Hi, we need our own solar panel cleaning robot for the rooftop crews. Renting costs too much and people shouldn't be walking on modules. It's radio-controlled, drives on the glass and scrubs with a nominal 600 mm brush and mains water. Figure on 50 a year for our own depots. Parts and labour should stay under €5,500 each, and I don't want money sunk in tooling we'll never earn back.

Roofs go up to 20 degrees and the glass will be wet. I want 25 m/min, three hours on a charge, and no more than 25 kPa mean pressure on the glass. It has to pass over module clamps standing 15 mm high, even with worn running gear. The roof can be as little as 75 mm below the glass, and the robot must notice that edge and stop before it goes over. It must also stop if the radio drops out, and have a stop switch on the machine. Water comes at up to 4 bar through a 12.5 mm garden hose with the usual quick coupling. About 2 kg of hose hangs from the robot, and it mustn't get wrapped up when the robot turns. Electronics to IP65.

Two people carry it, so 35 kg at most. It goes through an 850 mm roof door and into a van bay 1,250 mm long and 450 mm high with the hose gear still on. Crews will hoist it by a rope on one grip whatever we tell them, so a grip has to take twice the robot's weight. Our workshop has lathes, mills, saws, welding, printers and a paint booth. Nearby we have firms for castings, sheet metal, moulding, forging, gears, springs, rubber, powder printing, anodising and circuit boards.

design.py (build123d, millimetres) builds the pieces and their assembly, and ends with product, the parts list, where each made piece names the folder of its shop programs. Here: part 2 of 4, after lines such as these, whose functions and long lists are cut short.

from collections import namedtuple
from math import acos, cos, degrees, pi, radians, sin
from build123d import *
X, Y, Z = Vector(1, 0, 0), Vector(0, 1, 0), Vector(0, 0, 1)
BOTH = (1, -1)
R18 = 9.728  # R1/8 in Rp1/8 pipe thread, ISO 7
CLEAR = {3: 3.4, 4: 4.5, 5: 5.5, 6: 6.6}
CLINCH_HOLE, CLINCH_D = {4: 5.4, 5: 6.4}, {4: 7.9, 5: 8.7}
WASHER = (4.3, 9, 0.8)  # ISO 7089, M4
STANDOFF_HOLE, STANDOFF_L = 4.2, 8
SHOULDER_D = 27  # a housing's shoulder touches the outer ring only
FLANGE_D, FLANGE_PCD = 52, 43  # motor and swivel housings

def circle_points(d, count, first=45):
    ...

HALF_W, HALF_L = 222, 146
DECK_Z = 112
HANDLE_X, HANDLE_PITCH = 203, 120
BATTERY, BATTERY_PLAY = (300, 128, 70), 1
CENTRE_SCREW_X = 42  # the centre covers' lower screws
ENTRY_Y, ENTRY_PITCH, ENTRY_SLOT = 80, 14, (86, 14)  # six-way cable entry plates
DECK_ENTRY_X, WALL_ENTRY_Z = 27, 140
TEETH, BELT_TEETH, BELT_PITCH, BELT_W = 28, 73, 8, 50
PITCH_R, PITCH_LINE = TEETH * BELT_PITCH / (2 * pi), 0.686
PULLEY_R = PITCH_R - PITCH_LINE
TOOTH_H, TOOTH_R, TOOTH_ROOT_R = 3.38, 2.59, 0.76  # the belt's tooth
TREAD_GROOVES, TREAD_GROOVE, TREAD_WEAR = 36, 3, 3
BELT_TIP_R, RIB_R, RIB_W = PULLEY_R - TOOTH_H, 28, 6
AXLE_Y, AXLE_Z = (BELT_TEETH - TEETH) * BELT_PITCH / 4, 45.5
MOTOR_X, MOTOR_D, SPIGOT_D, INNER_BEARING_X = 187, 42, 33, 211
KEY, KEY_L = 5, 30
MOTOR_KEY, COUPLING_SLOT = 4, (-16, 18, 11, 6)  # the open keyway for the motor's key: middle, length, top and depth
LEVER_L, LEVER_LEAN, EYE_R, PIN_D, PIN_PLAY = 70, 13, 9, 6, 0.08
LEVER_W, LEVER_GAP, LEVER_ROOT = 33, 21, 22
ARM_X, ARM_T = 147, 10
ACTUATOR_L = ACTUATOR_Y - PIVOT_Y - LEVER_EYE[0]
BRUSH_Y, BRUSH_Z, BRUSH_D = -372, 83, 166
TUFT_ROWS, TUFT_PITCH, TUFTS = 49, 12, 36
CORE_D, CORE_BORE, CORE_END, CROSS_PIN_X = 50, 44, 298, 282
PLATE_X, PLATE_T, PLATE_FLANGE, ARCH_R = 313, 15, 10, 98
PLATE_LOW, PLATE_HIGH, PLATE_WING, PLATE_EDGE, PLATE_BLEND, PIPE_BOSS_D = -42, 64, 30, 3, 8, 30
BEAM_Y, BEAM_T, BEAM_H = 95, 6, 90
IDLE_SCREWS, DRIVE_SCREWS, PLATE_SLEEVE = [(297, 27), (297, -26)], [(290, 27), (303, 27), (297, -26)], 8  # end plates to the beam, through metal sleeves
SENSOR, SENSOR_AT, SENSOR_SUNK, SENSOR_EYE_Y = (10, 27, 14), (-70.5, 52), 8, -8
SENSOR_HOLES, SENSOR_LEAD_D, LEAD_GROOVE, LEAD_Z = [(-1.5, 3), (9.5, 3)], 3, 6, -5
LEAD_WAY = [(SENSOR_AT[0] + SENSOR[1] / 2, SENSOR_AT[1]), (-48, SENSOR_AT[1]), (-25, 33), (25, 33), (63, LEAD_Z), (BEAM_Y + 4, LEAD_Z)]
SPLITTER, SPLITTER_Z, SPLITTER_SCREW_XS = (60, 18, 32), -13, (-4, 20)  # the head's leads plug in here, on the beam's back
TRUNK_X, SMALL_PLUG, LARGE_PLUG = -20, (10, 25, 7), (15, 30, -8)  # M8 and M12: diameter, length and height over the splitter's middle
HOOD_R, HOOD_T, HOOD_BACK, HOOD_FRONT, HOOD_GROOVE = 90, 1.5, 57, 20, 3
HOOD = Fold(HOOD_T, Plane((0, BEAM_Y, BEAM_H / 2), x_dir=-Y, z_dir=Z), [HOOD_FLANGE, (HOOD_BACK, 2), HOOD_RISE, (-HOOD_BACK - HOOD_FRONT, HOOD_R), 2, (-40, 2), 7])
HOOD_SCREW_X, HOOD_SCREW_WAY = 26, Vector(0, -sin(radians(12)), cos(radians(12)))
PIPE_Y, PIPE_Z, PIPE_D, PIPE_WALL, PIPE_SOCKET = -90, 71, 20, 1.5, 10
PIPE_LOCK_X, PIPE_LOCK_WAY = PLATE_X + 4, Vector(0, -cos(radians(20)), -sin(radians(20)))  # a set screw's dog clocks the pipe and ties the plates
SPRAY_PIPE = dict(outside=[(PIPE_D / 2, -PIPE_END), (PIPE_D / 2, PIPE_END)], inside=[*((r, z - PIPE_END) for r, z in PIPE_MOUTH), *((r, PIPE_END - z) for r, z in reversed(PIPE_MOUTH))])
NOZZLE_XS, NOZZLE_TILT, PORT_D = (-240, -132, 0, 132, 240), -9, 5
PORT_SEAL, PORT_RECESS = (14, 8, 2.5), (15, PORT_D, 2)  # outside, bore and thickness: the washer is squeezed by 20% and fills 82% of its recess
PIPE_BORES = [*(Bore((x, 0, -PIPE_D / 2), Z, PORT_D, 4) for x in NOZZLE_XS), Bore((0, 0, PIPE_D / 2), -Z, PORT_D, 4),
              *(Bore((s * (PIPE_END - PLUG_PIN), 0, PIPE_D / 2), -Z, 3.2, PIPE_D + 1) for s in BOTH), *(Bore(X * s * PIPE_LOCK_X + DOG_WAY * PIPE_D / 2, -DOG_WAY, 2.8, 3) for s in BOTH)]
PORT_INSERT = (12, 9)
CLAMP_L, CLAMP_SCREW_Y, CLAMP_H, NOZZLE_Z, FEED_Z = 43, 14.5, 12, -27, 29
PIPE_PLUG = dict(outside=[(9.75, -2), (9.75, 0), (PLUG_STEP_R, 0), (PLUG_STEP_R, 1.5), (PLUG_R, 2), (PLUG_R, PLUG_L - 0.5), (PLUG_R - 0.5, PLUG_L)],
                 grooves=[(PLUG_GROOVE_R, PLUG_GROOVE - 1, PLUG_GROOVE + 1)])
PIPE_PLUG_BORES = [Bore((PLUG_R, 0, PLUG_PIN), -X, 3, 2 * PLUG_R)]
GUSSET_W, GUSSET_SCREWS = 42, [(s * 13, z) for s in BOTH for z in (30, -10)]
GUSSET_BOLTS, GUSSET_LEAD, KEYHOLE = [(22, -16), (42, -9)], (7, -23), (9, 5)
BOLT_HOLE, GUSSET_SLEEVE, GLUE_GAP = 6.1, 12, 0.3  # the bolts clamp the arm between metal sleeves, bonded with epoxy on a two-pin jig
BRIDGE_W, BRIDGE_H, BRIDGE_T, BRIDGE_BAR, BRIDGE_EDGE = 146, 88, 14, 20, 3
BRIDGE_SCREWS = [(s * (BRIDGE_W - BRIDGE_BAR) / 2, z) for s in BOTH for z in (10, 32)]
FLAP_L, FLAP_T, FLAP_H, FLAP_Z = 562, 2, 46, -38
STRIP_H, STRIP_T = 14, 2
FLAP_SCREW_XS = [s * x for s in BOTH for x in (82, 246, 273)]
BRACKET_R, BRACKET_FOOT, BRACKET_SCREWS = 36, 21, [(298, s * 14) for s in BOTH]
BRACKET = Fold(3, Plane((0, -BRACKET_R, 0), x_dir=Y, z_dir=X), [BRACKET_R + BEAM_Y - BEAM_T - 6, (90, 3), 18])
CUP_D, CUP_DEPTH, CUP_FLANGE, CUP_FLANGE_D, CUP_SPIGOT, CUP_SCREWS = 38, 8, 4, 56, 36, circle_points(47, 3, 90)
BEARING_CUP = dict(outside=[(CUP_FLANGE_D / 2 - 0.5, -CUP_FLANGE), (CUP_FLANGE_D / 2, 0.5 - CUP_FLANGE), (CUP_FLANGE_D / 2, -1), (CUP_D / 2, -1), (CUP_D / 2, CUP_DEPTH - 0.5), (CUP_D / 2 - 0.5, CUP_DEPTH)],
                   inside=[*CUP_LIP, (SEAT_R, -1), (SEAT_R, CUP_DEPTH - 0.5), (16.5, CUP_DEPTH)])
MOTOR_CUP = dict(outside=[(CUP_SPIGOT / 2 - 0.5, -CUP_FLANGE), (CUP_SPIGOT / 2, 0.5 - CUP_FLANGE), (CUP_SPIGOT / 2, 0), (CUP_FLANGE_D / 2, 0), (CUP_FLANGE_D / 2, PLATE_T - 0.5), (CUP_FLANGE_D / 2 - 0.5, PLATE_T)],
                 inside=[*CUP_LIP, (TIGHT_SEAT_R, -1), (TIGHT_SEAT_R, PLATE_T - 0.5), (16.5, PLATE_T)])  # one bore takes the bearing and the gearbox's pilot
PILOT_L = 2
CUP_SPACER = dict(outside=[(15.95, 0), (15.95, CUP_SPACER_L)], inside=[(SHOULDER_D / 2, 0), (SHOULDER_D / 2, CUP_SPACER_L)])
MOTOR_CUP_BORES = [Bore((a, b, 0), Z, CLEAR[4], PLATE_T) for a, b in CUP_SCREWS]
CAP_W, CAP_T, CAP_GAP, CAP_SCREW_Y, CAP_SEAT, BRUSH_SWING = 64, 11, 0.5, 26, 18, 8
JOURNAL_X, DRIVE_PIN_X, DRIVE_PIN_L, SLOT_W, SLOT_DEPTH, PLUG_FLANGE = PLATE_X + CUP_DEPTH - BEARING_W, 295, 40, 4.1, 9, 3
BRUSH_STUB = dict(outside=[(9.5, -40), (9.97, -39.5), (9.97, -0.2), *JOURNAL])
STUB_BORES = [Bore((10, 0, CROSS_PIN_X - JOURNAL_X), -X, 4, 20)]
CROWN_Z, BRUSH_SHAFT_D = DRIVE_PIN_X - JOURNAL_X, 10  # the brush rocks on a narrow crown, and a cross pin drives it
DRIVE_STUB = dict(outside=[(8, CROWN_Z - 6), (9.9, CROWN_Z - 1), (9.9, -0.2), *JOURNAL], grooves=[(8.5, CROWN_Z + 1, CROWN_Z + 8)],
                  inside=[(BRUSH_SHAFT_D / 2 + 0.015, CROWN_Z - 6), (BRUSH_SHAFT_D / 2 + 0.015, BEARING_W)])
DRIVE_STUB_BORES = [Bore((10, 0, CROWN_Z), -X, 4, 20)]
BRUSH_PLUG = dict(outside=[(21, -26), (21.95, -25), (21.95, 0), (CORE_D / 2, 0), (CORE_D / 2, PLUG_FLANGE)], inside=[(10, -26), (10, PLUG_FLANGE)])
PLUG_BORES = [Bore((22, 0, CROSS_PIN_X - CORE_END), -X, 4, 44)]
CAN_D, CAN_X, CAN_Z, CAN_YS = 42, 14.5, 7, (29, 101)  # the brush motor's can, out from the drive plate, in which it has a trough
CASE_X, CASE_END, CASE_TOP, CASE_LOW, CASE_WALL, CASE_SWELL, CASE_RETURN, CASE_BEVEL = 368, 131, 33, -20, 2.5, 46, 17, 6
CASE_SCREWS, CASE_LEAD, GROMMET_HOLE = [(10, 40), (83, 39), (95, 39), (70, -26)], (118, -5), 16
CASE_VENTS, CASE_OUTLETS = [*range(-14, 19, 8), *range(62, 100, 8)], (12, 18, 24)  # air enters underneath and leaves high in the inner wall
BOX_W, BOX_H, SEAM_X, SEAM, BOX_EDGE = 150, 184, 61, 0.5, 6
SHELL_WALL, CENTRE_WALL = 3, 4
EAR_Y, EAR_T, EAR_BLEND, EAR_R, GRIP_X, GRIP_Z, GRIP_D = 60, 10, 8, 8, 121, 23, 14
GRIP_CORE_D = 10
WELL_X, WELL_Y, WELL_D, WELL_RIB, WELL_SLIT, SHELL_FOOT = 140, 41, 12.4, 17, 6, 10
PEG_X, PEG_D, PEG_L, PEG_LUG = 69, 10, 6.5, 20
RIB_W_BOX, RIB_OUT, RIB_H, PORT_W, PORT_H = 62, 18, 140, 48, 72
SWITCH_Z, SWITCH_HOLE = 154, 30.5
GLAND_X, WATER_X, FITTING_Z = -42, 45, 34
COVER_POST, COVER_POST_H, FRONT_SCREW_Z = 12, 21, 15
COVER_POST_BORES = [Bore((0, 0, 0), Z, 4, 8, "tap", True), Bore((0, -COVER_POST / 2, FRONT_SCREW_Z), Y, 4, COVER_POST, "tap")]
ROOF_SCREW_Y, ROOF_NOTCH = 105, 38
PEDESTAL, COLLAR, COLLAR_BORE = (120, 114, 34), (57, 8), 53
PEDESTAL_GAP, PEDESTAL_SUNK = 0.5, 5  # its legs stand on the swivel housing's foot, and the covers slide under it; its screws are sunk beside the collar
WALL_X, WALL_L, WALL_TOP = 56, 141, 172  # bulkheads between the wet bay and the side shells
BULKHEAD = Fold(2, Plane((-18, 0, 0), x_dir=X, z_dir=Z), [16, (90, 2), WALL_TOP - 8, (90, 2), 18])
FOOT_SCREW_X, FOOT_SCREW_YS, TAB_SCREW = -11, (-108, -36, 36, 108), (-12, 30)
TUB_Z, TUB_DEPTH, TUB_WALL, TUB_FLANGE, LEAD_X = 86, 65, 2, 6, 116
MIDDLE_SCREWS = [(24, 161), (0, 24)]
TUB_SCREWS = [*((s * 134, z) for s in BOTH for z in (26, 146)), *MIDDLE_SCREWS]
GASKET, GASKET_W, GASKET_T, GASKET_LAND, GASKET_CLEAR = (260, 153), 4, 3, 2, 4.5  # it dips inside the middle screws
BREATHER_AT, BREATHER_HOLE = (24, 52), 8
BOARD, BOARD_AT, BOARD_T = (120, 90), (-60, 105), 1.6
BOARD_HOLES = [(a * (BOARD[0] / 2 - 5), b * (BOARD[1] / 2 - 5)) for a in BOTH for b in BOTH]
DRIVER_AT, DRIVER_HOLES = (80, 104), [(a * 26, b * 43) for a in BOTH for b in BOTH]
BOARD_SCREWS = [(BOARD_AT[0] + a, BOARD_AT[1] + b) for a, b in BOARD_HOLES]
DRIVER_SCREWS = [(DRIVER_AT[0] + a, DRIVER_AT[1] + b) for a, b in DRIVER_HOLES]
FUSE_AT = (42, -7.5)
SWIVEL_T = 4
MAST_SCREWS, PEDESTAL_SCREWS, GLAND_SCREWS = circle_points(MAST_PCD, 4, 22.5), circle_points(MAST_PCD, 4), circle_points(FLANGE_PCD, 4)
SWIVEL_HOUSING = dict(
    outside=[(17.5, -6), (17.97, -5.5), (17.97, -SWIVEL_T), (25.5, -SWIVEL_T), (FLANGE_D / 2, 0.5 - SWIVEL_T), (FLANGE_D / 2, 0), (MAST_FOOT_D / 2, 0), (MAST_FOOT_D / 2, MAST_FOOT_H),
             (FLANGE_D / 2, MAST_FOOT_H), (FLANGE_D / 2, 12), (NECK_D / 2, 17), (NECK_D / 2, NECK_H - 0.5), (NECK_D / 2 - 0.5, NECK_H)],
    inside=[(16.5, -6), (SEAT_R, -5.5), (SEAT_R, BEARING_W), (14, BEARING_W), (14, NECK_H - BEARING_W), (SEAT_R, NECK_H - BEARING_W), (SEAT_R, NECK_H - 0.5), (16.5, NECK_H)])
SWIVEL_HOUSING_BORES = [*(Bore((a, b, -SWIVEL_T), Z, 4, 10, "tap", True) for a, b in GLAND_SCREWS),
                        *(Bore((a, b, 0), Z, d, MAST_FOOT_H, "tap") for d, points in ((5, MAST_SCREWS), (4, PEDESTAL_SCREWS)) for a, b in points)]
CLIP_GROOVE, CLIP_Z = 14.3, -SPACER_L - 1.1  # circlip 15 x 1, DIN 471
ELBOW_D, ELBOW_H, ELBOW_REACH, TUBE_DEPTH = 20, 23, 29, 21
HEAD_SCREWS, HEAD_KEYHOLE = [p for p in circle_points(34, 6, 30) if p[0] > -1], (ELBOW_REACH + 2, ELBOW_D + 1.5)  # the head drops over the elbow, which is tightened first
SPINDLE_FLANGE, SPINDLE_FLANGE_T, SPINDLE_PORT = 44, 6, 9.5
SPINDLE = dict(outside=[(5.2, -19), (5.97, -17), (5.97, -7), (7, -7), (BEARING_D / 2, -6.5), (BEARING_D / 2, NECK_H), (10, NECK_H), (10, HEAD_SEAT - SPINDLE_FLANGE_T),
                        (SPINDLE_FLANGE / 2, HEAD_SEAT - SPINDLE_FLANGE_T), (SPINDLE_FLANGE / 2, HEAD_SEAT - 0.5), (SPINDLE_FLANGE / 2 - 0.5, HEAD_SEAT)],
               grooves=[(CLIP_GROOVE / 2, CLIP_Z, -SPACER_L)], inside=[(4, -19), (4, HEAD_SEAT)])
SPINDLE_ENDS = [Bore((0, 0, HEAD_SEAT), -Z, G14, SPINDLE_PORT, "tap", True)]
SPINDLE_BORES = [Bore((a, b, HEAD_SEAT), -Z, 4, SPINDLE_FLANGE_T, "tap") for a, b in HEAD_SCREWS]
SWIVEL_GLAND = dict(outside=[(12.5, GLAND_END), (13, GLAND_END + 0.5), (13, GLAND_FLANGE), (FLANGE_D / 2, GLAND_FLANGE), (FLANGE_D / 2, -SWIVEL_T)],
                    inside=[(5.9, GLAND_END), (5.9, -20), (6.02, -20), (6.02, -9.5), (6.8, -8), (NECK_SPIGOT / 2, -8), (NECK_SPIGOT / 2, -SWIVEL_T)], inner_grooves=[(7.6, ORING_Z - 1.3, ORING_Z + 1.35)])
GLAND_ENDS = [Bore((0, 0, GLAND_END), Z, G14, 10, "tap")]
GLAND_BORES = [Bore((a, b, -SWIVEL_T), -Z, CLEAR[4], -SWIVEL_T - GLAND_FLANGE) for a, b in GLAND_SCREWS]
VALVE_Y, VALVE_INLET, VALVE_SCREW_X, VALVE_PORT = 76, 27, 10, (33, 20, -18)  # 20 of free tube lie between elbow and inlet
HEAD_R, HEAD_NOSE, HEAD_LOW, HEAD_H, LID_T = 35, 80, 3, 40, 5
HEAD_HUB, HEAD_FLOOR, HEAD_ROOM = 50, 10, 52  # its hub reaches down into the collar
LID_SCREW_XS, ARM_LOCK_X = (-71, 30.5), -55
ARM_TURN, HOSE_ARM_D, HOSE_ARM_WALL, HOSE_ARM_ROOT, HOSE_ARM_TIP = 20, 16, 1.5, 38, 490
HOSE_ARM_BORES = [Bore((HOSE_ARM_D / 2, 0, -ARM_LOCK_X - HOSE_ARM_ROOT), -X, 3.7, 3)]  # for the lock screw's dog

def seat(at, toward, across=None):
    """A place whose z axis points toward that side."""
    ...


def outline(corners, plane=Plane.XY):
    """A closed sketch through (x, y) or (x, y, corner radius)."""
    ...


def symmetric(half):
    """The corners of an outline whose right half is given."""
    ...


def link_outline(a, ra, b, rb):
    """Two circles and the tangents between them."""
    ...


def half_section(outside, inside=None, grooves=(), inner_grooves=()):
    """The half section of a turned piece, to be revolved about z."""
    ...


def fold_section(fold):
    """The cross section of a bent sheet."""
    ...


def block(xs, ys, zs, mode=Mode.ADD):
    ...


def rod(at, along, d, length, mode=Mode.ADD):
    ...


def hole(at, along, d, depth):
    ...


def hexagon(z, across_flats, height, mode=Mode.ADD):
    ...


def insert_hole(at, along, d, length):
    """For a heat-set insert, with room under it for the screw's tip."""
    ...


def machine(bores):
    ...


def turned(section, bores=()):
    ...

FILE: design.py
def plate_side(driven):
    """An end plate seen along the brush, with its arched window."""
    back = BEAM_Y + PLATE_FLANGE
    on_arch = lambda angle: (ARCH_R * cos(radians(angle)), ARCH_R * sin(radians(angle)))
    with BuildSketch(Plane.YZ) as side:
        with BuildLine():
            Polyline(on_arch(41), (back, PLATE_HIGH), (back, PLATE_LOW), (27, PLATE_LOW))
            ThreePointArc((27, PLATE_LOW), (-30, -40), (-46, 20))
            Line((-46, 20), (PIPE_Y - 8, PIPE_Z - 13))
            ThreePointArc((PIPE_Y - 8, PIPE_Z - 13), (PIPE_Y - 14, PIPE_Z + 6), (PIPE_Y + 6, PIPE_Z + 14))
            Line((PIPE_Y + 6, PIPE_Z + 14), on_arch(129))
            ThreePointArc(on_arch(129), on_arch(90), on_arch(41))
        make_face()
        fillet(side.vertices().filter_by(lambda v: v.X < back - 1), PLATE_BLEND)
        with BuildLine():
            ThreePointArc((-29, 54), (14, 74), (70, 45 + 4 * driven))
            Polyline((70, 45 + 4 * driven), (44, 44 + 4 * driven), (30, 50))
            ThreePointArc((30, 50), (0, 57), (-29, 50))
            Line((-29, 50), (-29, 54))
        make_face(mode=Mode.SUBTRACT)
    return side.sketch


def lead_groove():
    """The sensor lead's way along the end plate, with round bends."""
    with BuildLine() as way:
        FilletPolyline(*LEAD_WAY, radius=10)
    return Plane.YZ * Face(way.wire().offset_2d(SENSOR_LEAD_D / 2 + 0.1))


def end_plate(driven):
    """The head's right end plate, or the left one if driven, its inner face at x = 0."""
    back, (sensor_y, sensor_z) = BEAM_Y + PLATE_FLANGE, SENSOR_AT
    pocket_y, pocket_z = ((c - size / 2 - 0.3, c + size / 2 + 0.3) for c, size in zip(SENSOR_AT, SENSOR[1:]))
    with BuildPart() as plate:
        extrude(plate_side(driven), PLATE_T, dir=X)
        fillet(plate.faces().sort_by(Axis.X)[-1].outer_wire().edges(), PLATE_EDGE)
        rod((PLATE_T - 4, PIPE_Y, PIPE_Z), X, PIPE_BOSS_D, 7)
        fillet(plate.edges().group_by(Axis.X)[-1], 1.4)
        strut = [(-36, 32), (PIPE_Y + 6, PIPE_Z + 11), (PIPE_Y - 7, PIPE_Z - 11), (-46, 23)]
        extrude(outline(strut if driven else [*strut, (-34, 14)], Plane.YZ.offset(PLATE_T / 2)), PLATE_T / 2 + 1.5)
        extrude(outline([(0, PLATE_LOW), (0, PLATE_HIGH), (-20, PLATE_HIGH - 6, 22), (-PLATE_WING, BEAM_H / 2 + 4), (-PLATE_WING, PLATE_LOW)], Plane.XZ.offset(-back)), PLATE_FLANGE)
        for x, z in (IDLE_SCREWS, DRIVE_SCREWS)[driven]:
            hole((x - PLATE_X, BEAM_Y, z), Y, PLATE_SLEEVE + GLUE_GAP, PLATE_FLANGE)
        if driven:
            with Locations(seat((0, 0, 0), -X)):
                Cone(BRACKET_R + 12, BRACKET_R + 3, 6, align=(Align.CENTER, Align.CENTER, Align.MIN))
            extrude(Plane.YZ * link_outline((0, 0), BRACKET_R + 0.4, (BEAM_Y / 2, 0), BRACKET_R + 0.4), 6, dir=-X, mode=Mode.SUBTRACT)
            block((-6, 0), (10, BEAM_Y / 2), (-ARCH_R, ARCH_R), Mode.SUBTRACT)  # the collar ends square, at the bracket and at the lead's groove
            block((-6, 0), (-21, 0), (28, LEAD_WAY[2][1]), Mode.SUBTRACT)
        extrude(Face(fold_section(HOOD).outer_wire().offset_2d(0.25)), HOOD_GROOVE, dir=X, mode=Mode.SUBTRACT)
        hole((0, PIPE_Y, PIPE_Z), X, PIPE_D + 0.5, PIPE_SOCKET)
        hole(Vector(PIPE_LOCK_X - PLATE_X, PIPE_Y, PIPE_Z), PIPE_LOCK_WAY, 5, 20)
        block((0, SENSOR_SUNK), pocket_y, pocket_z, Mode.SUBTRACT)
        block((0, SENSOR_SUNK), (pocket_y[0], sensor_y), (sensor_z - 20, sensor_z), Mode.SUBTRACT)
        for y, z in SENSOR_HOLES:
            insert_hole((SENSOR_SUNK, sensor_y + y, sensor_z + z), X, 3, 4)
        extrude(lead_groove(), LEAD_GROOVE, both=True, mode=Mode.SUBTRACT)
        block((-PLATE_WING, LEAD_GROOVE), (BEAM_Y, LEAD_WAY[-1][0] + 2), (LEAD_Z - SENSOR_LEAD_D / 2 - 0.1, LEAD_Z + SENSOR_LEAD_D / 2 + 0.1), Mode.SUBTRACT)
        if driven:
            hole((0, 0, 0), X, CUP_FLANGE_D + 0.4, PLATE_T)
            hole((PLATE_T + CAN_X, 20, CAN_Z), Y, CAN_D + 2, back - 20)
            for x, z in BRACKET_SCREWS:
                hole((x - PLATE_X, BEAM_Y, z), Y, 7, 2)
            for y, z in CASE_SCREWS:
                insert_hole((PLATE_T, y, z), -X, 4, 8)
            mirror(about=Plane.YZ, mode=Mode.REPLACE)
        else:
            hole((0, 0, 0), X, CUP_D, CUP_DEPTH + 1)
            hole((0, 0, 0), X, SHOULDER_D, CUP_DEPTH + 2)
            block((0, CAP_T + 0.3), (-CAP_W / 2 - 0.3, CAP_W / 2 + 0.3), (-ARCH_R, 0), Mode.SUBTRACT)
            for s in BOTH:
                insert_hole((CAP_T / 2, s * CAP_SCREW_Y, 0), Z, 4, 8)
    return plate.part


def make_idle_plate():
    return end_plate(driven=False)


def make_drive_plate():
    return end_plate(driven=True)


def make_bearing_cap():
    with BuildPart() as cap:
        extrude(plate_side(driven=False), CAP_T, dir=X)
        block((0, CAP_T), (-CAP_W / 2, CAP_W / 2), (-ARCH_R, -CAP_GAP), Mode.INTERSECT)
        hole((0, 0, 0), X, CUP_D, CAP_T)
        for s in BOTH:
            hole((CAP_T / 2, s * CAP_SCREW_Y, 0), -Z, CLEAR[4], ARCH_R)
            hole((CAP_T / 2, s * CAP_SCREW_Y, -CAP_SEAT), -Z, 7.6, ARCH_R)
    return cap.part


def make_motor_bracket():
    """It lies on the drive plate's inner face, at x = 0, and its foot on the beam."""
    inside, bend = BEAM_Y - BEAM_T, BRACKET.runs[0] - BRACKET_R
    half = [(BRACKET_R, -BRACKET_R, BRACKET_R - 0.5), (BRACKET_R, bend - 20, 8), (BRACKET_FOOT, bend - 5), (BRACKET_FOOT, inside)]
    with BuildPart() as bracket:
        extrude(fold_section(BRACKET), BRACKET_R, both=True)
        extrude(outline(symmetric(half), Plane((0, 0, 0), x_dir=Z, z_dir=-X)), PLATE_WING, dir=X, mode=Mode.INTERSECT)
        hole((0, 0, 0), X, CUP_SPIGOT + 0.3, BRACKET.t)
        for y, z in CUP_SCREWS:
            hole((0, y, z), X, CLEAR[4], BRACKET.t)
        for x, z in BRACKET_SCREWS:
            hole((PLATE_X - x, inside, z), -Y, CLEAR[5], BRACKET.t)
    return bracket.part


def make_drive_housing():
    """Open toward the drive plate, whose outer face is x = 0."""
    depth, step = CASE_X - PLATE_X - PLATE_T, BEAM_Y + PLATE_FLANGE + 0.5
    side = [(-CASE_SWELL, -CASE_SWELL, CASE_SWELL - 1), (20, -CASE_SWELL, 30), (54, CASE_LOW), (CASE_END, CASE_LOW, 3), (CASE_END, CASE_TOP, 3), (-CASE_SWELL, CASE_TOP, 32)]
    bevel = lambda size: outline([(-depth, CASE_TOP - size), (-depth, CASE_TOP), (size - depth, CASE_TOP)], Plane.XZ)
    with BuildPart() as room:
        extrude(Face(outline(side, Plane.YZ).outer_wire().offset_2d(-CASE_WALL)), depth - CASE_WALL, dir=-X)
        extrude(bevel(CASE_BEVEL + CASE_WALL / sin(pi / 4)), CASE_END, both=True, mode=Mode.SUBTRACT)
    with BuildPart() as housing:
        extrude(outline(side, Plane.YZ), -depth)
        chamfer(housing.edges().group_by(Axis.X)[0], 1.5)
        extrude(bevel(CASE_BEVEL), CASE_END, both=True, mode=Mode.SUBTRACT)
        extrude(outline([(step, CASE_LOW), *side[3:5], (step, CASE_TOP)], Plane.YZ), CASE_RETURN)
        with BuildSketch(Plane.YZ):
            for y, z in CASE_SCREWS:
                with Locations((y, z - 4 * (1 if z > 0 else -1))):
                    SlotCenterToCenter(8, 10, rotation=90)
        extrude(amount=-4)
        add(room.part, mode=Mode.SUBTRACT)
        block((0, CASE_RETURN - CASE_WALL), (step + CASE_WALL, CASE_END - CASE_WALL - 1), (CASE_LOW + CASE_WALL + 1, CASE_TOP - CASE_WALL - 1), Mode.SUBTRACT)
        hole((CASE_RETURN, *CASE_LEAD), -X, GROMMET_HOLE, CASE_WALL)
        for y in CASE_VENTS:
            block((8 - depth, -10), (y - 2, y + 2), (-CASE_SWELL, 0), Mode.SUBTRACT)
        for z in CASE_OUTLETS:
            block((0, CASE_RETURN), (CASE_LEAD[0] - 8, CASE_LEAD[0] + 8), (z - 2, z + 2), Mode.SUBTRACT)
        for y, z in CASE_SCREWS:
            hole((0, y, z), -X, CLEAR[4], 4)
    return housing.part


def make_bearing_cup():
    return turned(BEARING_CUP)


def make_motor_cup():
    return turned(MOTOR_CUP, MOTOR_CUP_BORES)


def make_cup_spacer():
    return turned(CUP_SPACER)


def make_brush_stub():
    return turned(BRUSH_STUB, STUB_BORES)

def make_drive_stub():
    return turned(DRIVE_STUB, DRIVE_STUB_BORES)


def make_brush_plug():
    with BuildPart() as plug:
        revolve(half_section(**BRUSH_PLUG), Axis.Z)
        block((-CORE_D, CORE_D), (-SLOT_W / 2, SLOT_W / 2), (PLUG_FLANGE - SLOT_DEPTH, PLUG_FLANGE), Mode.SUBTRACT)
        machine(PLUG_BORES)
    return plug.part


def make_gusset():
    lead_y, lead_z = GUSSET_LEAD
    with BuildPart() as gusset:
        extrude(outline([(0, -30), (52, -30, 5), (52, -4, 5), (15, 42), (0, 42)], Plane.YZ), GUSSET_W / 2, both=True)
        block((-ARM_T / 2 - 0.2, ARM_T / 2 + 0.2), (12, 60), (-30, 42), Mode.SUBTRACT)
        for y, z in GUSSET_BOLTS:
            hole((-GUSSET_W / 2, y, z), X, GUSSET_SLEEVE + GLUE_GAP, GUSSET_W)
        hole((-GUSSET_W / 2, lead_y, lead_z), X, KEYHOLE[0], GUSSET_W)  # the leads are pressed in from below with their plugs on
        block((-GUSSET_W / 2, GUSSET_W / 2), (lead_y - KEYHOLE[1] / 2, lead_y + KEYHOLE[1] / 2), (-30, lead_z), Mode.SUBTRACT)
        for x, z in GUSSET_SCREWS:
            insert_hole((x, 0, z), Y, 5, 8)
    return gusset.part


def make_bridge():
    outer, inner = BRIDGE_W / 2, BRIDGE_W / 2 - BRIDGE_BAR
    with BuildPart() as bridge:
        extrude(outline(symmetric([(inner, BRIDGE_H - BRIDGE_BAR, 2), (inner, 0), (outer, 0), (outer, BRIDGE_H, 4)]), Plane.XZ), -BRIDGE_T)
        fillet([e for face in bridge.faces().filter_by(Axis.Y) for e in face.edges() if e.center().Z > 1], BRIDGE_EDGE)
        for x, z in BRIDGE_SCREWS:
            insert_hole((x, 0, z), Y, 5, 8)
    return bridge.part


def flap_sheet(height, thickness):
    with BuildPart() as sheet:
        with BuildSketch():
            with Locations((0, (STRIP_H - height) / 2)):
                RectangleRounded(FLAP_L, height, 2)
            with Locations([(x, 0) for x in FLAP_SCREW_XS]):
                Circle(CLEAR[4] / 2, mode=Mode.SUBTRACT)
        extrude(amount=thickness)
    return sheet.part


def make_flap():
    return flap_sheet(FLAP_H, FLAP_T)


def make_flap_strip():
    return flap_sheet(STRIP_H, STRIP_T)


def make_spray_pipe():
    with BuildPart() as pipe:
        revolve(Rot(0, 90, 0) * half_section(**SPRAY_PIPE), Axis.X)
        machine(PIPE_BORES)
    return pipe.part


def make_pipe_plug():
    return turned(PIPE_PLUG, PIPE_PLUG_BORES)


def seal_patch(outside, bore, thickness):
    """A washer bent round the top of the spray pipe."""
    with BuildPart() as patch:
        rod((-10, 0, 0), X, PIPE_D + 2 * thickness, 20)
        rod((0, 0, 0), Z, outside, PIPE_D, Mode.INTERSECT)
        hole((-10, 0, 0), X, PIPE_D, 20)
        hole((0, 0, 0), Z, bore, PIPE_D)
    return patch.part


def clamp_half(boss, screw_hole, screw_depth):
    """Half a pipe clamp, rising from the pipe's axis; with a boss it has a port and a seat for the seal."""
    recess = seal_patch(*PORT_RECESS)
    with BuildPart() as half:
        extrude(outline(symmetric([(15, 0.3), (15, 3), (12.5, 3), (12.5, 6), (14, 6), (14, 8), (11.5, 8), (11.5, 14)]), Plane.YZ), CLAMP_L / 2, both=True)
        extrude(outline(symmetric([(19, 0.3), (19, CLAMP_H, 1.5)]), Plane.YZ), 8.5, both=True)
        if boss:
            rod((0, 0, CLAMP_H), Z, 20, boss - CLAMP_H)
            hole((0, 0, 0), Z, PORT_D, boss)
            hole((0, 0, boss), -Z, PORT_INSERT[0] + 0.3, PORT_INSERT[1])  # the insert is bonded and sealed with epoxy
            add(recess, mode=Mode.SUBTRACT)
        hole((-CLAMP_L / 2, 0, 0), X, PIPE_D, CLAMP_L)
        for s in BOTH:
            hole((0, s * CLAMP_SCREW_Y, 0), Z, screw_hole, screw_depth)
    return half.part


def make_nozzle_saddle():
    return clamp_half(-NOZZLE_Z, 3.2, CLAMP_H)


def make_clamp_cap():
    return clamp_half(0, 2.2, 9.5)


def make_feed_cap():
    return clamp_half(FEED_Z, 2.2, 9.5)


def make_pipe_bracket():
    with BuildPart() as bracket:
        extrude(outline(symmetric([(56, 74), (56, 93, 12)]), Plane.XZ.offset(39.5)), 8)
        extrude(outline([(-44, 86), (-12, 86), (-12, 97, 2), (-44, 97, 3)], Plane.YZ), 38, both=True)
        hole((-60, 0, 0), X, 2 * (HOOD_R + HOOD_T), 120)
        for s in BOTH:
            extrude(Plane.YZ.offset(s * 43) * link_outline((PIPE_Y, PIPE_Z), 14.5, (-47, 77), 6), 15, both=True)
            insert_hole(HOOD_SCREW_WAY * (HOOD_R + HOOD_T - 0.1) + X * s * HOOD_SCREW_X, HOOD_SCREW_WAY, 3, 4)
        hole((-60, PIPE_Y, PIPE_Z), X, PIPE_D + 0.4, 120)
    return bracket.part


# ---------------------------------------------------------------- box
def gasket_line(inset):
    """The gasket's outer edge, or a line so far inside it; y is the height over the deck."""
    side, corners = GASKET[0] / 2, []
    for s, (y, z) in zip(BOTH, MIDDLE_SCREWS):
        edge, dip, flat = TUB_Z + s * GASKET[1] / 2, z - s * GASKET_CLEAR, s * 6
        foot = flat + edge - dip
        corners += [(s * side, edge), (y + foot, edge), (y + flat, dip), (y - flat, dip), (y - foot, edge), (-s * side, edge)]
    face = outline([(*corner, 8) for corner in corners])
    return Face(face.outer_wire().offset_2d(-inset)) if inset else face


def ear_outline(left, right):
    """A triangle on the roof, rounded about the grab bar."""
    centre, feet = Vector(GRIP_X, BOX_H + GRIP_Z), [Vector(left, BOX_H), Vector(right, BOX_H)]
    tangents = [centre + (foot - centre).normalized().rotate(Axis.Z, -s * degrees(acos(EAR_R / (foot - centre).length))) * EAR_R for s, foot in zip(BOTH, feet)]
    with BuildSketch(Plane.XZ) as ear:
        with BuildLine():
            Polyline(tangents[0], *feet, tangents[1])
            RadiusArc(*tangents, EAR_R)
        make_face()
    return ear.sketch


def make_side_shell():
    """A hood that stands on the deck, open below and toward the middle."""
    inner, wall, end, ceiling, rib = SEAM_X + SEAM / 2, BOX_W - SHELL_WALL, HALF_L - SHELL_WALL, BOX_H - SHELL_WALL, WALL_TOP + SWIVEL_T + 0.5
    with BuildPart() as shell:
        extrude(outline(symmetric([(HALF_L, 0), (HALF_L, BOX_H, BOX_EDGE)]), Plane.YZ.offset(inner)), BOX_W - inner)
        chamfer(shell.edges().group_by(Axis.X)[-1].filter_by(lambda e: e.center().Z > 1), 2)
        extrude(outline(symmetric([(end, 0), (end, ceiling, 3)]), Plane.YZ.offset(inner)), wall - inner, mode=Mode.SUBTRACT)
        extrude(ear_outline(inner + 2, wall), EAR_Y, both=True)
        extrude(outline(symmetric([(EAR_Y - EAR_T, BOX_H, EAR_BLEND), (EAR_Y - EAR_T, BOX_H + 2 * GRIP_Z)]), Plane.YZ), BOX_W, mode=Mode.SUBTRACT)
        rod((GRIP_X, 1 - EAR_Y, BOX_H + GRIP_Z), Y, GRIP_D, 2 * EAR_Y - 2)
        hole((GRIP_X, -EAR_Y, BOX_H + GRIP_Z), Y, GRIP_CORE_D + GLUE_GAP, 2 * EAR_Y)
        for s in BOTH:  # lips, ribs, pegs and wells
            y = s * WELL_Y
            block((PEG_X, wall), (s * (end - 6), s * end), (0, SHELL_WALL))
            block((inner, wall), (y - WELL_RIB / 2, y + WELL_RIB / 2), (rib, ceiling))
            block((WELL_X - WELL_D / 2 - 1, wall), (y - WELL_RIB / 2, y + WELL_RIB / 2), (0, rib))
            with Locations((PEG_X, y, rib - PEG_L)):
                add(turned(dict(outside=[(PEG_D / 2 - 1, 0), (PEG_D / 2, 1.5), (PEG_D / 2, PEG_L)])))
            hole((WELL_X, y, SHELL_FOOT), Z, WELL_D, BOX_H)
            block((WELL_X - WELL_D, WELL_X), (y - WELL_SLIT / 2, y + WELL_SLIT / 2), (SHELL_FOOT, rib), Mode.SUBTRACT)
            hole((WELL_X, y, 0), Z, PLATE_SLEEVE + GLUE_GAP, SHELL_FOOT)
    return shell.part


def make_grip_core():
    with BuildPart() as core:
        Cylinder(GRIP_CORE_D / 2, 2 * EAR_Y)
    return core.part


def make_board_cover():
    """A tub whose flange, at z = 0, lies on the bulkhead; y is the height over the deck."""
    mouth = GASKET_W + GASKET_LAND
    with BuildPart() as cover:
        extrude(outline(symmetric([(WALL_L, 5, 8), (WALL_L, WALL_TOP - 5, 8)])), TUB_FLANGE)
        extrude(gasket_line(mouth - TUB_WALL), TUB_DEPTH, dir=Z)
        extrude(gasket_line(mouth), TUB_DEPTH - TUB_WALL, dir=Z, mode=Mode.SUBTRACT)
        with BuildSketch():
            add(gasket_line(0))
            add(gasket_line(GASKET_W), mode=Mode.SUBTRACT)
        extrude(amount=GASKET_T - 1, mode=Mode.SUBTRACT)
        for x, y in TUB_SCREWS:
            hole((x, y, 0), Z, CLEAR[4], TUB_FLANGE)
    return cover.part


def make_shell_gasket():
    with BuildPart() as gasket:
        with BuildSketch():
            add(gasket_line(0.4))
            add(gasket_line(GASKET_W - 0.4), mode=Mode.SUBTRACT)
        extrude(amount=GASKET_T)
    return gasket.part


def box_rib():
    """The rib on the box's front, scooped out round the switch."""
    half, face = RIB_W_BOX / 2, -HALF_L - RIB_OUT
    with BuildPart() as rib:
        extrude(outline(symmetric([(half, face, 5), (half, 1 - HALF_L)])), RIB_H)
        extrude(outline([(-HALF_L, RIB_H), (face, RIB_H), (face, RIB_H - 8)], Plane.YZ), half, both=True, mode=Mode.SUBTRACT)
        with Locations(seat((0, -HALF_L, SWITCH_Z), -Y)):
            Cone(23, 23 + RIB_OUT * 0.7, RIB_OUT, align=(Align.CENTER, Align.CENTER, Align.MIN), mode=Mode.SUBTRACT)
        block((4 - half, half - 4), (face + 4, 1 - HALF_L), (0, RIB_H - 28), Mode.SUBTRACT)
    return rib.part


def make_centre_cover():
    """Front wall and half the roof; the seam lies under the pedestal, and the rear cover is the same."""
    rib, inner, ceiling = box_rib(), CENTRE_WALL - HALF_L, BOX_H - CENTRE_WALL
    with BuildPart() as cover:
        section = [(inner, ceiling, 2), (inner, 0), (-HALF_L, 0), (-HALF_L, BOX_H, BOX_EDGE), (-SEAM, BOX_H), (-SEAM, ceiling)]
        extrude(outline(section, Plane.YZ), SEAM_X - SEAM / 2, both=True)
        add(rib)
        extrude(outline(symmetric([(PORT_W / 2, 0), (PORT_W / 2, PORT_H, 10)]), Plane.XZ), HALF_L + RIB_OUT, mode=Mode.SUBTRACT)
        block((-ROOF_NOTCH, ROOF_NOTCH), (-ROOF_NOTCH, 0), (ceiling, BOX_H), Mode.SUBTRACT)
        for x, z, d in ((0, SWITCH_Z, SWITCH_HOLE), (GLAND_X, FITTING_Z, 12.4), (WATER_X, FITTING_Z, 16.4)):
            hole((x, -HALF_L, z), Y, d, CENTRE_WALL)
        for s in BOTH:
            hole((s * CENTRE_SCREW_X, -HALF_L, FRONT_SCREW_Z), Y, CLEAR[4], CENTRE_WALL)
            x = s * (WALL_X + TAB_SCREW[0])
            rod((x, -ROOF_SCREW_Y, WALL_TOP), Z, 16, ceiling - WALL_TOP)
            with Locations((x, -ROOF_SCREW_Y, BOX_H)):
                CounterSinkHole(CLEAR[5] / 2, 5.64, BOX_H - WALL_TOP, 90)
    return cover.part


def make_cover_post():
    with BuildPart() as post:
        Box(COVER_POST, COVER_POST, COVER_POST_H, align=(Align.CENTER, Align.CENTER, Align.MIN))
        machine(COVER_POST_BORES)
    return post.part


def make_pedestal():
    width, length, height = PEDESTAL
    with BuildPart() as pedestal:
        block((-width / 2, width / 2), (-length / 2, length / 2), (0, height))
        chamfer(pedestal.edges().group_by(Axis.Z)[-1], 2)
        extrude(outline(symmetric([(6, height), (6, height + 8, 5)]), Plane.YZ.offset(-width / 2 + 2)), 28)
        block((3 - width / 2, width / 2 - 3), (3 - length / 2, length / 2 - 3), (0, height - 3), Mode.SUBTRACT)
        rod((0, 0, height), Z, *COLLAR)
        for x, y in PEDESTAL_SCREWS:
            rod((x, y, 0), Z, 11, height - 3)
            hole((x, y, 0), Z, CLEAR[4], height)
            hole((x, y, height), -Z, 7.6, PEDESTAL_SUNK)
        hole((0, 0, 0), Z, COLLAR_BORE, height + COLLAR[1])
    return pedestal.part


def make_bulkhead():
    t = BULKHEAD.t
    with BuildPart() as wall:
        extrude(fold_section(BULKHEAD), WALL_L, both=True)
        for s in BOTH:
            block((-25, t), (s * 120, s * WALL_L), (0, 4.5), Mode.SUBTRACT)
            block((-25, t), (s * 120, s * WALL_L), (WALL_TOP - 4.5, WALL_TOP), Mode.SUBTRACT)
            for y in (TAB_SCREW[1], ROOF_SCREW_Y):
                hole((TAB_SCREW[0], s * y, WALL_TOP), -Z, CLINCH_HOLE[5], t)
        for y in FOOT_SCREW_YS:
            hole((FOOT_SCREW_X, y, 0), Z, CLINCH_HOLE[5], t)
        with BuildSketch(Plane.YZ):
            with Locations(TUB_SCREWS):
                Circle(CLINCH_HOLE[4] / 2)
            with Locations(BOARD_SCREWS + DRIVER_SCREWS):
                Circle(STANDOFF_HOLE / 2)
            with Locations(BREATHER_AT):
                Circle(BREATHER_HOLE / 2)
            with Locations([(s * ENTRY_Y, WALL_ENTRY_Z - DECK_Z) for s in BOTH]):
                RectangleRounded(*ENTRY_SLOT, 3)
        extrude(amount=t, mode=Mode.SUBTRACT)
    return wall.part


def bare_board(pegs=()):
    with BuildPart() as board:
        with BuildSketch():
            Rectangle(*BOARD)
            with Locations(BOARD_HOLES):
                Circle(1.6, mode=Mode.SUBTRACT)
        extrude(amount=BOARD_T)
        for x, y in pegs:
            hole((x, y, 0), Z, 2.4, BOARD_T)
    return board.part


def make_control_board():
    return bare_board()


def make_power_board():
    return bare_board(pegs=[FUSE_AT])


# ---------------------------------------------------------------- hose swivel
def make_swivel_plate():
    with BuildPart() as plate:
        with BuildSketch():
            add(outline(symmetric([(WALL_X - 2, -WELL_Y), (WALL_X - 2, WELL_Y), (22, VALVE_Y + 14, 8)])))
            with Locations([(0, s * WELL_Y) for s in BOTH]):
                SlotCenterToCenter(2 * PEG_X, PEG_LUG)
            with Locations([(a * PEG_X, b * WELL_Y) for a in BOTH for b in BOTH]):
                Circle(PEG_D / 2 + 0.3, mode=Mode.SUBTRACT)
            Circle(FLANGE_D / 2 + 0.15, mode=Mode.SUBTRACT)
            with Locations(MAST_SCREWS + [(a * (WALL_X + TAB_SCREW[0]), b * TAB_SCREW[1]) for a in BOTH for b in BOTH]):
                Circle(CLEAR[5] / 2, mode=Mode.SUBTRACT)
            with Locations([(s * VALVE_SCREW_X, VALVE_Y) for s in BOTH]):
                Circle(CLEAR[4] / 2, mode=Mode.SUBTRACT)
        extrude(amount=SWIVEL_T)
    return plate.part


def make_swivel_housing():
    return turned(SWIVEL_HOUSING, SWIVEL_HOUSING_BORES)


def make_spindle():
    return turned(SPINDLE, SPINDLE_ENDS + SPINDLE_BORES)


def make_swivel_gland():
    return turned(SWIVEL_GLAND, GLAND_ENDS + GLAND_BORES)


def teardrop(z):
    with BuildSketch(Plane.XY.offset(z)) as sketch:
        add(link_outline((0, 0), HEAD_R, (-HEAD_NOSE, 0), 15))
        with Locations((-HEAD_NOSE, 0)):
            Rectangle(40, 60, align=(Align.MAX, Align.CENTER), mode=Mode.SUBTRACT)
        fillet(sketch.vertices().group_by(Axis.X)[0], 4)
    return sketch.sketch


def make_swivel_head():
    """It sits on the spindle's flange at z = 0."""
    with BuildPart() as head:
        extrude(teardrop(HEAD_LOW), HEAD_H - HEAD_LOW, dir=Z)
        chamfer(head.edges().group_by(Axis.Z)[0], 2.5)
        rod((0, 0, -3), Z, HEAD_HUB, HEAD_LOW + 3)
        hole((0, 0, 0), -Z, SPINDLE_FLANGE + 0.5, 3)
        hole((0, 0, 0), Z, HEAD_KEYHOLE[1] + 1, HEAD_FLOOR)
        block((-HEAD_KEYHOLE[0], 0), (-HEAD_KEYHOLE[1] / 2, HEAD_KEYHOLE[1] / 2), (-3, HEAD_FLOOR), Mode.SUBTRACT)
        hole((0, 0, HEAD_FLOOR), Z, HEAD_ROOM, HEAD_H)
        block((4 - HOSE_ARM_ROOT, 0), (-HEAD_KEYHOLE[1] / 2, HEAD_KEYHOLE[1] / 2), (HEAD_FLOOR, HEAD_H), Mode.SUBTRACT)
        hole((-HOSE_ARM_ROOT, 0, ELBOW_H), -X, HOSE_ARM_D + 0.4, HEAD_NOSE)
        hole((-20, 0, ELBOW_H), -X, 13, HEAD_NOSE)
        hole((ARM_LOCK_X, 0, ELBOW_H), Z, 6, HEAD_H)
        for x, y in HEAD_SCREWS:
            hole((x, y, 0), Z, CLEAR[4], HEAD_FLOOR)
        for x in LID_SCREW_XS:
            insert_hole((x, 0, HEAD_H), -Z, 3, 5)
    return head.part


def make_swivel_lid():
    with BuildPart() as lid:
        extrude(teardrop(0), LID_T, dir=Z)
        chamfer(lid.edges().group_by(Axis.Z)[-1], 0.8)
        rod((0, 0, 0), -Z, HEAD_ROOM - 0.6, 2)
        for x in LID_SCREW_XS:
            with Locations((x, 0, LID_T)):
                CounterSinkHole(CLEAR[3] / 2, 3.4, LID_T, 90)
    return lid.part


def make_hose_arm():
    with BuildPart() as arm:
        rod((0, 0, 0), Z, HOSE_ARM_D, HOSE_ARM_TIP - HOSE_ARM_ROOT)
        hole((0, 0, 0), Z, HOSE_ARM_D - 2 * HOSE_ARM_WALL, HOSE_ARM_TIP - HOSE_ARM_ROOT)
        machine(HOSE_ARM_BORES)
    return arm.part


# ---------------------------------------------------------------- standard parts
def standard(builder, name):
    builder.part.label = name
    return builder.part


def screw(norm, d, length):
    """Its origin is the face that bears on the work, or a countersunk head's top."""
    button = {3: 5.7, 4: 7.6, 5: 9.5, 6: 10.5}.get(d, 0) / 2
    cap = {3: 5.5, 4: 7, 5: 8.5, 6: 10}.get(d, 0) / 2
    head = {"ISO4762": [(d / 2, 0), (cap, 0), (cap, 0.9 * d), (cap - 0.1 * d, d)],
            "ISO7380": [(d / 2, 0), (button, 0), (button, 0.08 * d), (0.9 * button, 0.22 * d), (0.42 * button, 0.55 * d)],
            "ISO10642": [(d / 2, -0.62 * d), (1.12 * d, 0)], "TAPPING": [(d / 2, 0), (2.75, 0), (2.75, 1.4), (1.8, 2.4)]}.get(norm, [(d / 2, 0)])
    with BuildPart() as part:
        revolve(half_section([(0.39 * d, -length), (d / 2, 0.11 * d - length), *head]), Axis.Z)
        if norm == "ISO4017":
            hexagon(0, 10, 4)
        else:
            hexagon(head[-1][1], 0.6 * d, -0.35 * d, Mode.SUBTRACT)
    return standard(part, f"{norm} {'' if norm == 'TAPPING' else 'M'}{d}x{length}")


def flanged_screw(length):
    """ISO 7380-2, M5."""
    with BuildPart() as part:
        revolve(half_section([(1.95, -length), (2.5, 0.55 - length), (2.5, 0), (5.9, 0), (5.9, 1), (4.6, 1), (2, 2.75)]), Axis.Z)
        hexagon(2.75, 3, -1.75, Mode.SUBTRACT)
    return part.part


def ring(bore, outside, z0, z1, name=""):
    with BuildPart() as part:
        rod((0, 0, z0), Z, outside, z1 - z0)
        hole((0, 0, z0), Z, bore, z1 - z0)
    return standard(part, name)


def nut(d, across_flats, height, name="", collar=0):
    with BuildPart() as part:
        hexagon(0, across_flats, height)
        if collar:
            rod((0, 0, height), Z, 0.9 * across_flats, collar)
        hole((0, 0, 0), Z, d, height + collar)
    return standard(part, name)


def insert(d, length):
    return ring(d, d + 1, -length, 0, f"INSERT M{d}x{length}")


def dowel(d, length):
    section = dict(outside=[(0.4 * d, 0), (d / 2, 0.1 * d), (d / 2, length - 0.1 * d), (0.4 * d, length)])
    with BuildPart() as part:
        revolve(half_section(**section), Axis.Z)
    return standard(part, f"ISO2338 {d}x{length}")


def spring_pin(d, length):
    """ISO 8752, as it sits in its hole."""
    r = d / 2 + 0.02
    return turned(dict(outside=[(0.42 * d, 0), (r, 0.2 * d), (r, length - 0.2 * d), (0.42 * d, length)], inside=[(0.3 * d, 0), (0.3 * d, length)]))


def dog_screw(d, dog, length):
    """ISO 4028 with the short dog, from its top face down."""
    with BuildPart() as part:
        revolve(half_section([(dog / 2, -length), (dog / 2, d / 4 - length), (d / 2, d / 4 - length), (d / 2, 0)]), Axis.Z)
        hexagon(0, d / 2, -0.35 * d, Mode.SUBTRACT)
    return part.part


def blind_standoff():
    with BuildPart() as part:
        rod((0, 0, 0), Z, STANDOFF_HOLE + 0.04, STANDOFF_L)
        hole((0, 0, STANDOFF_L), -Z, 3, 4.5)
    return part.part


def clinch_nut(d):
    shank, body = CLINCH_HOLE[d] / 2, CLINCH_D[d] / 2
    with BuildPart() as part:
        revolve(half_section([(shank, -0.9), (shank, 0), (body, 0), (body, 2)], [(d / 2, -0.9), (d / 2, 2)]), Axis.Z)
    return standard(part, f"CLINCH M{d}")


def washer():
    bore, outside, thickness = WASHER
    return ring(bore, outside, 0, thickness, "ISO7089 M4")


def stud():
    with BuildPart() as part:
        rod((0, 0, 0), Z, 4, 15)
    return standard(part, "STUD M4x15")


def e_clip(groove, outside, thickness):
    with BuildPart() as part:
        rod((0, 0, 0), Z, outside, thickness)
        hole((0, 0, 0), Z, groove, thickness)
        block((0, outside), (-0.42 * groove, 0.42 * groove), (0, thickness), Mode.SUBTRACT)
    return standard(part, f"DIN6799 {groove}")


def circlip():
    """DIN 471, 15 x 1."""
    with BuildPart() as part:
        rod((0, 0, 0), Z, CLIP_GROOVE + 4, 1)
        block((CLIP_GROOVE / 2, CLIP_GROOVE / 2 + 3.6), (-4, 4), (0, 1))
        hole((0, 0, 0), Z, CLIP_GROOVE, 1)
        block((0, CLIP_GROOVE), (-0.6, 0.6), (0, 1), Mode.SUBTRACT)
        for s in BOTH:
            hole((CLIP_GROOVE / 2 + 1.8, s * 2.3, 0), Z, 1.7, 1)
    return part.part


def o_ring(bore, cord):
    with BuildPart() as part:
        Torus((bore + cord) / 2, cord / 2)
    return standard(part, f"ORING {bore}x{cord}")


def cable_gland():
    with BuildPart() as part:
        revolve(half_section([(6, -8), (6, 5.5), (8.35, 5.5), (8.35, 16), (6, 22)]), Axis.Z)
        hexagon(0, 15, 3.5)
        hole((0, 0, -8), Z, 6, 30)
    return standard(part, "GLAND M12")


# ---------------------------------------------------------------- bought units, by their outsides
def track_gearmotor():
    r = MOTOR_D / 2
    with BuildPart() as motor:
        revolve(half_section([(r - 2, -172), (r - 1, -171), (r - 1, -144), (r, -144), (r, 0), (15.98, 0), (15.98, 2)]), Axis.Z)
        with BuildSketch():
            RectangleRounded(MOTOR_D + 0.4, MOTOR_D + 0.4, 5)
        extrude(amount=-12)
        hole((0, 0, 2), -Z, 12.1, 22)
        for a, b in circle_points(FLANGE_PCD, 4):
            hole((a, b, 0), -Z, 4, 11)
    return motor.part


def track_motor_shaft():
    with BuildPart() as shaft:
        rod((0, 0, -19.9), Z, 11.98, 37.4)
        with BuildSketch(Plane((3.5, 0, 10), x_dir=Z, z_dir=X)):  # parallel key 4 x 4 x 12, DIN 6885
            SlotOverall(12, MOTOR_KEY - 0.02)
        extrude(amount=MOTOR_KEY)
    return shaft.part


def shaft_key():
    with BuildPart() as key:
        with BuildSketch():
            SlotOverall(KEY_L, KEY)
        extrude(amount=KEY)
    return key.part


def belt_station(s, radius):
    """The place at that radius, s along the belt's pitch line from the top of the drive pulley; its x points outward."""
    half = BELT_TEETH * BELT_PITCH / 2
    turn, s = Rot(0, 0, 180 * (s >= half)), s % half
    wrapped = min(s, pi * PITCH_R)
    return turn * Pos(AXLE_Y - (s - wrapped), 0) * Rot(0, 0, 90 - wrapped / PITCH_R * 180 / pi) * Pos(radius, 0)


def belt_tooth():
    """It stands on the belt's inner face, x = 0, with a root fillet on each side."""
    centre = Vector(TOOTH_R - TOOTH_H, 0)
    half = ((TOOTH_R + TOOTH_ROOT_R) ** 2 - (centre.X + TOOTH_ROOT_R) ** 2) ** 0.5
    waist = centre + (Vector(-TOOTH_ROOT_R, half) - centre).normalized() * TOOTH_R
    with BuildSketch() as tooth:
        with BuildLine():
            TangentArc((0, half), waist, tangent=-Y)
            Polyline((0, half), (1, half), (1, 0))
            mirror(about=Plane.XZ)
            ThreePointArc(waist, (-TOOTH_H, 0), (waist.X, -waist.Y))
        make_face()
    return tooth.sketch


def track_belt():
    tooth, length = belt_tooth(), BELT_TEETH * BELT_PITCH
    with BuildPart() as belt:
        with BuildSketch():
            SlotCenterToCenter(2 * AXLE_Y, 2 * AXLE_Z)
            SlotCenterToCenter(2 * AXLE_Y, 2 * PULLEY_R, mode=Mode.SUBTRACT)
            with Locations([belt_station(k * BELT_PITCH, PULLEY_R) for k in range(BELT_TEETH)]):
                add(tooth)
            with Locations([belt_station(k * length / TREAD_GROOVES, AXLE_Z) for k in range(TREAD_GROOVES)]):
                Rectangle(2 * TREAD_WEAR, TREAD_GROOVE, mode=Mode.SUBTRACT)
        extrude(amount=BELT_W / 2, both=True)
        with BuildSketch():
            SlotCenterToCenter(2 * AXLE_Y, 2 * PULLEY_R + 2)
            SlotCenterToCenter(2 * AXLE_Y, 2 * RIB_R, mode=Mode.SUBTRACT)
        extrude(amount=RIB_W / 2, both=True)
    return belt.part


def battery():
    with BuildPart() as pack:
        Box(*BATTERY, align=(Align.CENTER, Align.CENTER, Align.MIN))
        chamfer(pack.edges(), 2)
        for x, y in BATTERY_LEADS.values():
            rod((x, y, BATTERY[2]), Z, 11, 6)
        rod((*CHARGE_FUSE, BATTERY[2]), Z, 16, 6)
    return pack.part


def carry_handle():
    with BuildPart() as handle:
        extrude(outline(symmetric([(46, 40, 6), (48, 0), (71, 0), (61, 52, 14)]), Plane.YZ), 15, both=True)
        extrude(outline(symmetric([(15, 0), (11.5, 60)]), Plane.XZ), HANDLE_PITCH, both=True, mode=Mode.INTERSECT)
        fillet([e for face in handle.faces() if abs(face.normal_at().X) > 0.9 for e in face.edges() if e.center().Z > 1], 4)
        extrude(outline(symmetric([(52, 46, 6), (56, 0), (72.2, 0), (62, 53.2, 15)]), Plane.YZ), 4, both=True)  # a ridge along its back
        for s in BOTH:
            hole((0, s * HANDLE_PITCH / 2, 0), Z, 6, 12)
    return handle.part


def entry_plate():
    with BuildPart() as plate:
        with BuildSketch():
            RectangleRounded(ENTRY_SLOT[0] + 6, ENTRY_SLOT[1] + 6, 5)
        extrude(amount=2)
        with BuildSketch():
            RectangleRounded(*ENTRY_SLOT, 3)
        extrude(amount=-4)
        for k in range(6):
            hole(((k - 2.5) * ENTRY_PITCH, 0, 2), -Z, 8, 6)
    return plate.part


def grommet():
    r = GROMMET_HOLE / 2
    return turned(dict(outside=[(r, -3), (r, 0), (r + 2, 0), (r + 1.5, 1.5)], inside=[(2.6, -3), (2.6, 1.5)]))


def breather():
    return turned(dict(outside=[(BREATHER_HOLE / 2 - 0.5, -6), (BREATHER_HOLE / 2, -5), (BREATHER_HOLE / 2, 0), (7, 0), (7, 4), (6, 5)]))


def pivot_bush():
    return turned(dict(outside=[(5, -5.5), (5, 0), (7.5, 0), (7.5, 1)], inside=[(4.03, -5.5), (4.03, 1)]))


def shoulder_screw():
    with BuildPart() as part:
        revolve(half_section([(2.5, -19), (3, -18.5), (3, -8), (3.99, -8), (3.99, 0), (6.5, 0), (6.5, 5), (6, 5.5)]), Axis.Z)
        hexagon(5.5, 4, -3, Mode.SUBTRACT)
    return part.part

def clevis_pin():
    return turned(dict(outside=[(5, -2), (5, 0), ((PIN_D - PIN_PLAY) / 2, 0), ((PIN_D - PIN_PLAY) / 2, LEVER_W + 2.5), (2.5, LEVER_W + 3)], grooves=[(2.5, LEVER_W + 0.25, LEVER_W + 1)]))


def edge_sensor():
    with BuildPart() as sensor:
        Box(*SENSOR)
        hole((0, SENSOR_EYE_Y, -SENSOR[2] / 2), Z, 8, 0.5)
        for y, z in SENSOR_HOLES:
            hole((-SENSOR[0] / 2, y, z), X, 3.2, SENSOR[0])
    return sensor.part


def lead_splitter():
    length, depth, height = SPLITTER
    with BuildPart() as splitter:
        Box(*SPLITTER)
        for s, (d, out, z) in ((1, SMALL_PLUG), (-1, SMALL_PLUG), (-1, LARGE_PLUG)):
            rod((s * length / 2, 0, z), s * X, d, out)
        rod((TRUNK_X, 0, height / 2), Z, *LARGE_PLUG[:2])
        for x in SPLITTER_SCREW_XS:
            hole((x, -depth / 2, 0), Y, CLEAR[4], depth)
    return splitter.part


def actuator_case():
    with BuildPart() as case:
        rod((-13, 0, 0), X, 18, 26)
        block((-13, 13), (-14, 0), (-9, 9))
        extrude(outline(symmetric([(19, -17, 10), (19, 51, 17)]), Plane.XZ.offset(14)), 24)
        extrude(outline(symmetric([(15, -15, 6), (15, 15, 6)]), Plane.XZ.offset(38)), 82)
        rod((0, -38, 34), -Y, 32, 66)
        hole((-13, 0, 0), X, PIN_D, 26)
        hole((0, -45.5, 0), -Y, 24, 35.5)
        hole((0, -45.5, 0), -Y, 20.1, 80)
    return case.part


def actuator_rod():
    with BuildPart() as part:
        rod((0, -69.8, 0), -Y, 23.8, 5.3)
        rod((0, -69.8, 0), -Y, 20, ACTUATOR_L + 8 - 69.8)
        chamfer(part.edges().sort_by(Axis.Y)[0], 1.5)
        hole((-10, -ACTUATOR_L, 0), X, PIN_D, 20)
    return part.part


def tufted_roller():
    """Rings of tufts on a tube, each ring turned a little against the last."""
    star = []
    for k in range(TUFTS):
        for radius, turn in ((42, 0), (BRUSH_D / 2, 0.2), (BRUSH_D / 2, 0.8)):
            star.append((radius * cos(2 * pi * (k + turn) / TUFTS), radius * sin(2 * pi * (k + turn) / TUFTS)))
    with BuildPart() as tufts:
        extrude(outline(star, Plane.YZ), 3.9, both=True)
        hole((-4, 0, 0), X, CORE_D, 8)
    with BuildPart() as roller:
        rod((-CORE_END, 0, 0), X, CORE_D, 2 * CORE_END)
        hole((-CORE_END, 0, 0), X, CORE_BORE, 2 * CORE_END)
        for s in BOTH:
            hole((s * CROSS_PIN_X, -CORE_D, 0), Y, 4, 2 * CORE_D)
        with Locations([Pos((k - TUFT_ROWS // 2) * TUFT_PITCH, 0, 0) * Rot(4 * k, 0, 0) for k in range(TUFT_ROWS)]):
            add(tufts.part, clean=False)
    return roller.part


def brush_gearmotor():
    with BuildPart() as motor:
        rod((0, 0, 0), -X, 58, 33)
        rod((-CAN_X, 10, CAN_Z), Y, 28, CAN_YS[0] - 10)
        rod((-CAN_X, CAN_YS[0], CAN_Z), Y, CAN_D, CAN_YS[1] - CAN_YS[0])
        rod((0, 0, 0), X, 31.96, PILOT_L)
        hole((PILOT_L, 0, 0), -X, BRUSH_SHAFT_D + 0.1, 20)
        for y, z in CUP_SCREWS:
            hole((0, y, z), -X, 4, 8)
    return motor.part


def brush_motor_shaft():
    pin = PLATE_X + PLATE_T - DRIVE_PIN_X
    with BuildPart() as shaft:
        rod((-17.9, 0, 0), X, BRUSH_SHAFT_D - 0.02, 17.9 + pin + 5)
        chamfer(shaft.edges().sort_by(Axis.X)[-1], 0.5)
        hole((pin, -BRUSH_SHAFT_D / 2, 0), Y, 4, BRUSH_SHAFT_D)
    return shaft.part


def nozzle():
    with BuildPart() as part:
        revolve(half_section([(4.3, -7), (R18 / 2, -6), (R18 / 2, 2), (4.5, 2), (4.5, 14)]), Axis.Z)
        hexagon(2, 12, 5)
        hexagon(9, 10, 4)
        hole((0, 0, -7), Z, 4, 18)
        hole((0, 0, 11), Z, 1.5, 3)
        block((-5, 5), (-0.5, 0.5), (12.5, 14), Mode.SUBTRACT)
    return part.part


def feed_fitting():
    with BuildPart() as part:
        revolve(half_section([(4.3, -7), (R18 / 2, -6), (R18 / 2, 1), (6, 1), (6, 14), (7, 14), (7, 15.5)]), Axis.Z)
        hexagon(1, 13, 8)
        hole((0, 0, -7), Z, 5, 23)
        hole((0, 0, 4), Z, 8.2, 12)
    return part.part


def bulkhead_fitting():
    with BuildPart() as part:
        revolve(half_section([(8, -16), (8, 4), (7, 4), (7, 10)]), Axis.Z)
        hexagon(0, 19, 4)
        hole((0, 0, -16), Z, 8.2, 26)
    return part.part


def switch_body():
    with BuildPart() as body:
        revolve(half_section([(15, -34), (15, 0), (22, 0), (22, 3), (20, 5)]), Axis.Z)
        block((-2, 2), (19.5, 23), (0, 6))  # index nib
        hole((0, 0, 5), -Z, 12.1, 15)
        hole((0, 0, -10), Z, 16.2, 3)
        for s in BOTH:
            rod((s * 8, 0, -34), -Z, 11, 8)  # a rubber boot on each stud
    return body.part


def switch_knob():
    with BuildPart() as knob:
        revolve(half_section([(8, -9.9), (8, -7.1), (6, -7.1), (6, 5.1), (18.5, 5.1), (18, 10), (15, 14), (9, 16)]), Axis.Z)
        extrude(outline(symmetric([(7.5, -14, 5), (7.5, 14, 5)]), Plane.XY.offset(8)), 15)
        chamfer(knob.edges().group_by(Axis.Z)[-1], 2)
    return knob.part


def charge_socket():
    return turned(dict(outside=[(15, -20), (15, 0), (20, 0), (20, 3), (14, 3), (14, 11), (12, 13)]))


def track_driver():
    with BuildPart() as driver:
        block((-32, 32), (-48, 48), (0, 3))
        block((-32, 32), (-36, 36), (3, 24))
        for x in (-20, 0, 20):
            block((x - 8, x + 8), (-31, -21), (24, 28))
        for x, y in DRIVER_HOLES:
            hole((x, y, 0), Z, CLEAR[3], 3)
    return driver.part


def receiver():
    with BuildPart() as case:
        block((-13, 13), (-22, 22), (0, 13))
        chamfer(case.edges().group_by(Axis.Z)[-1], 1.5)
        rod((0, 22, 7), Y, 3, 30)
    return case.part
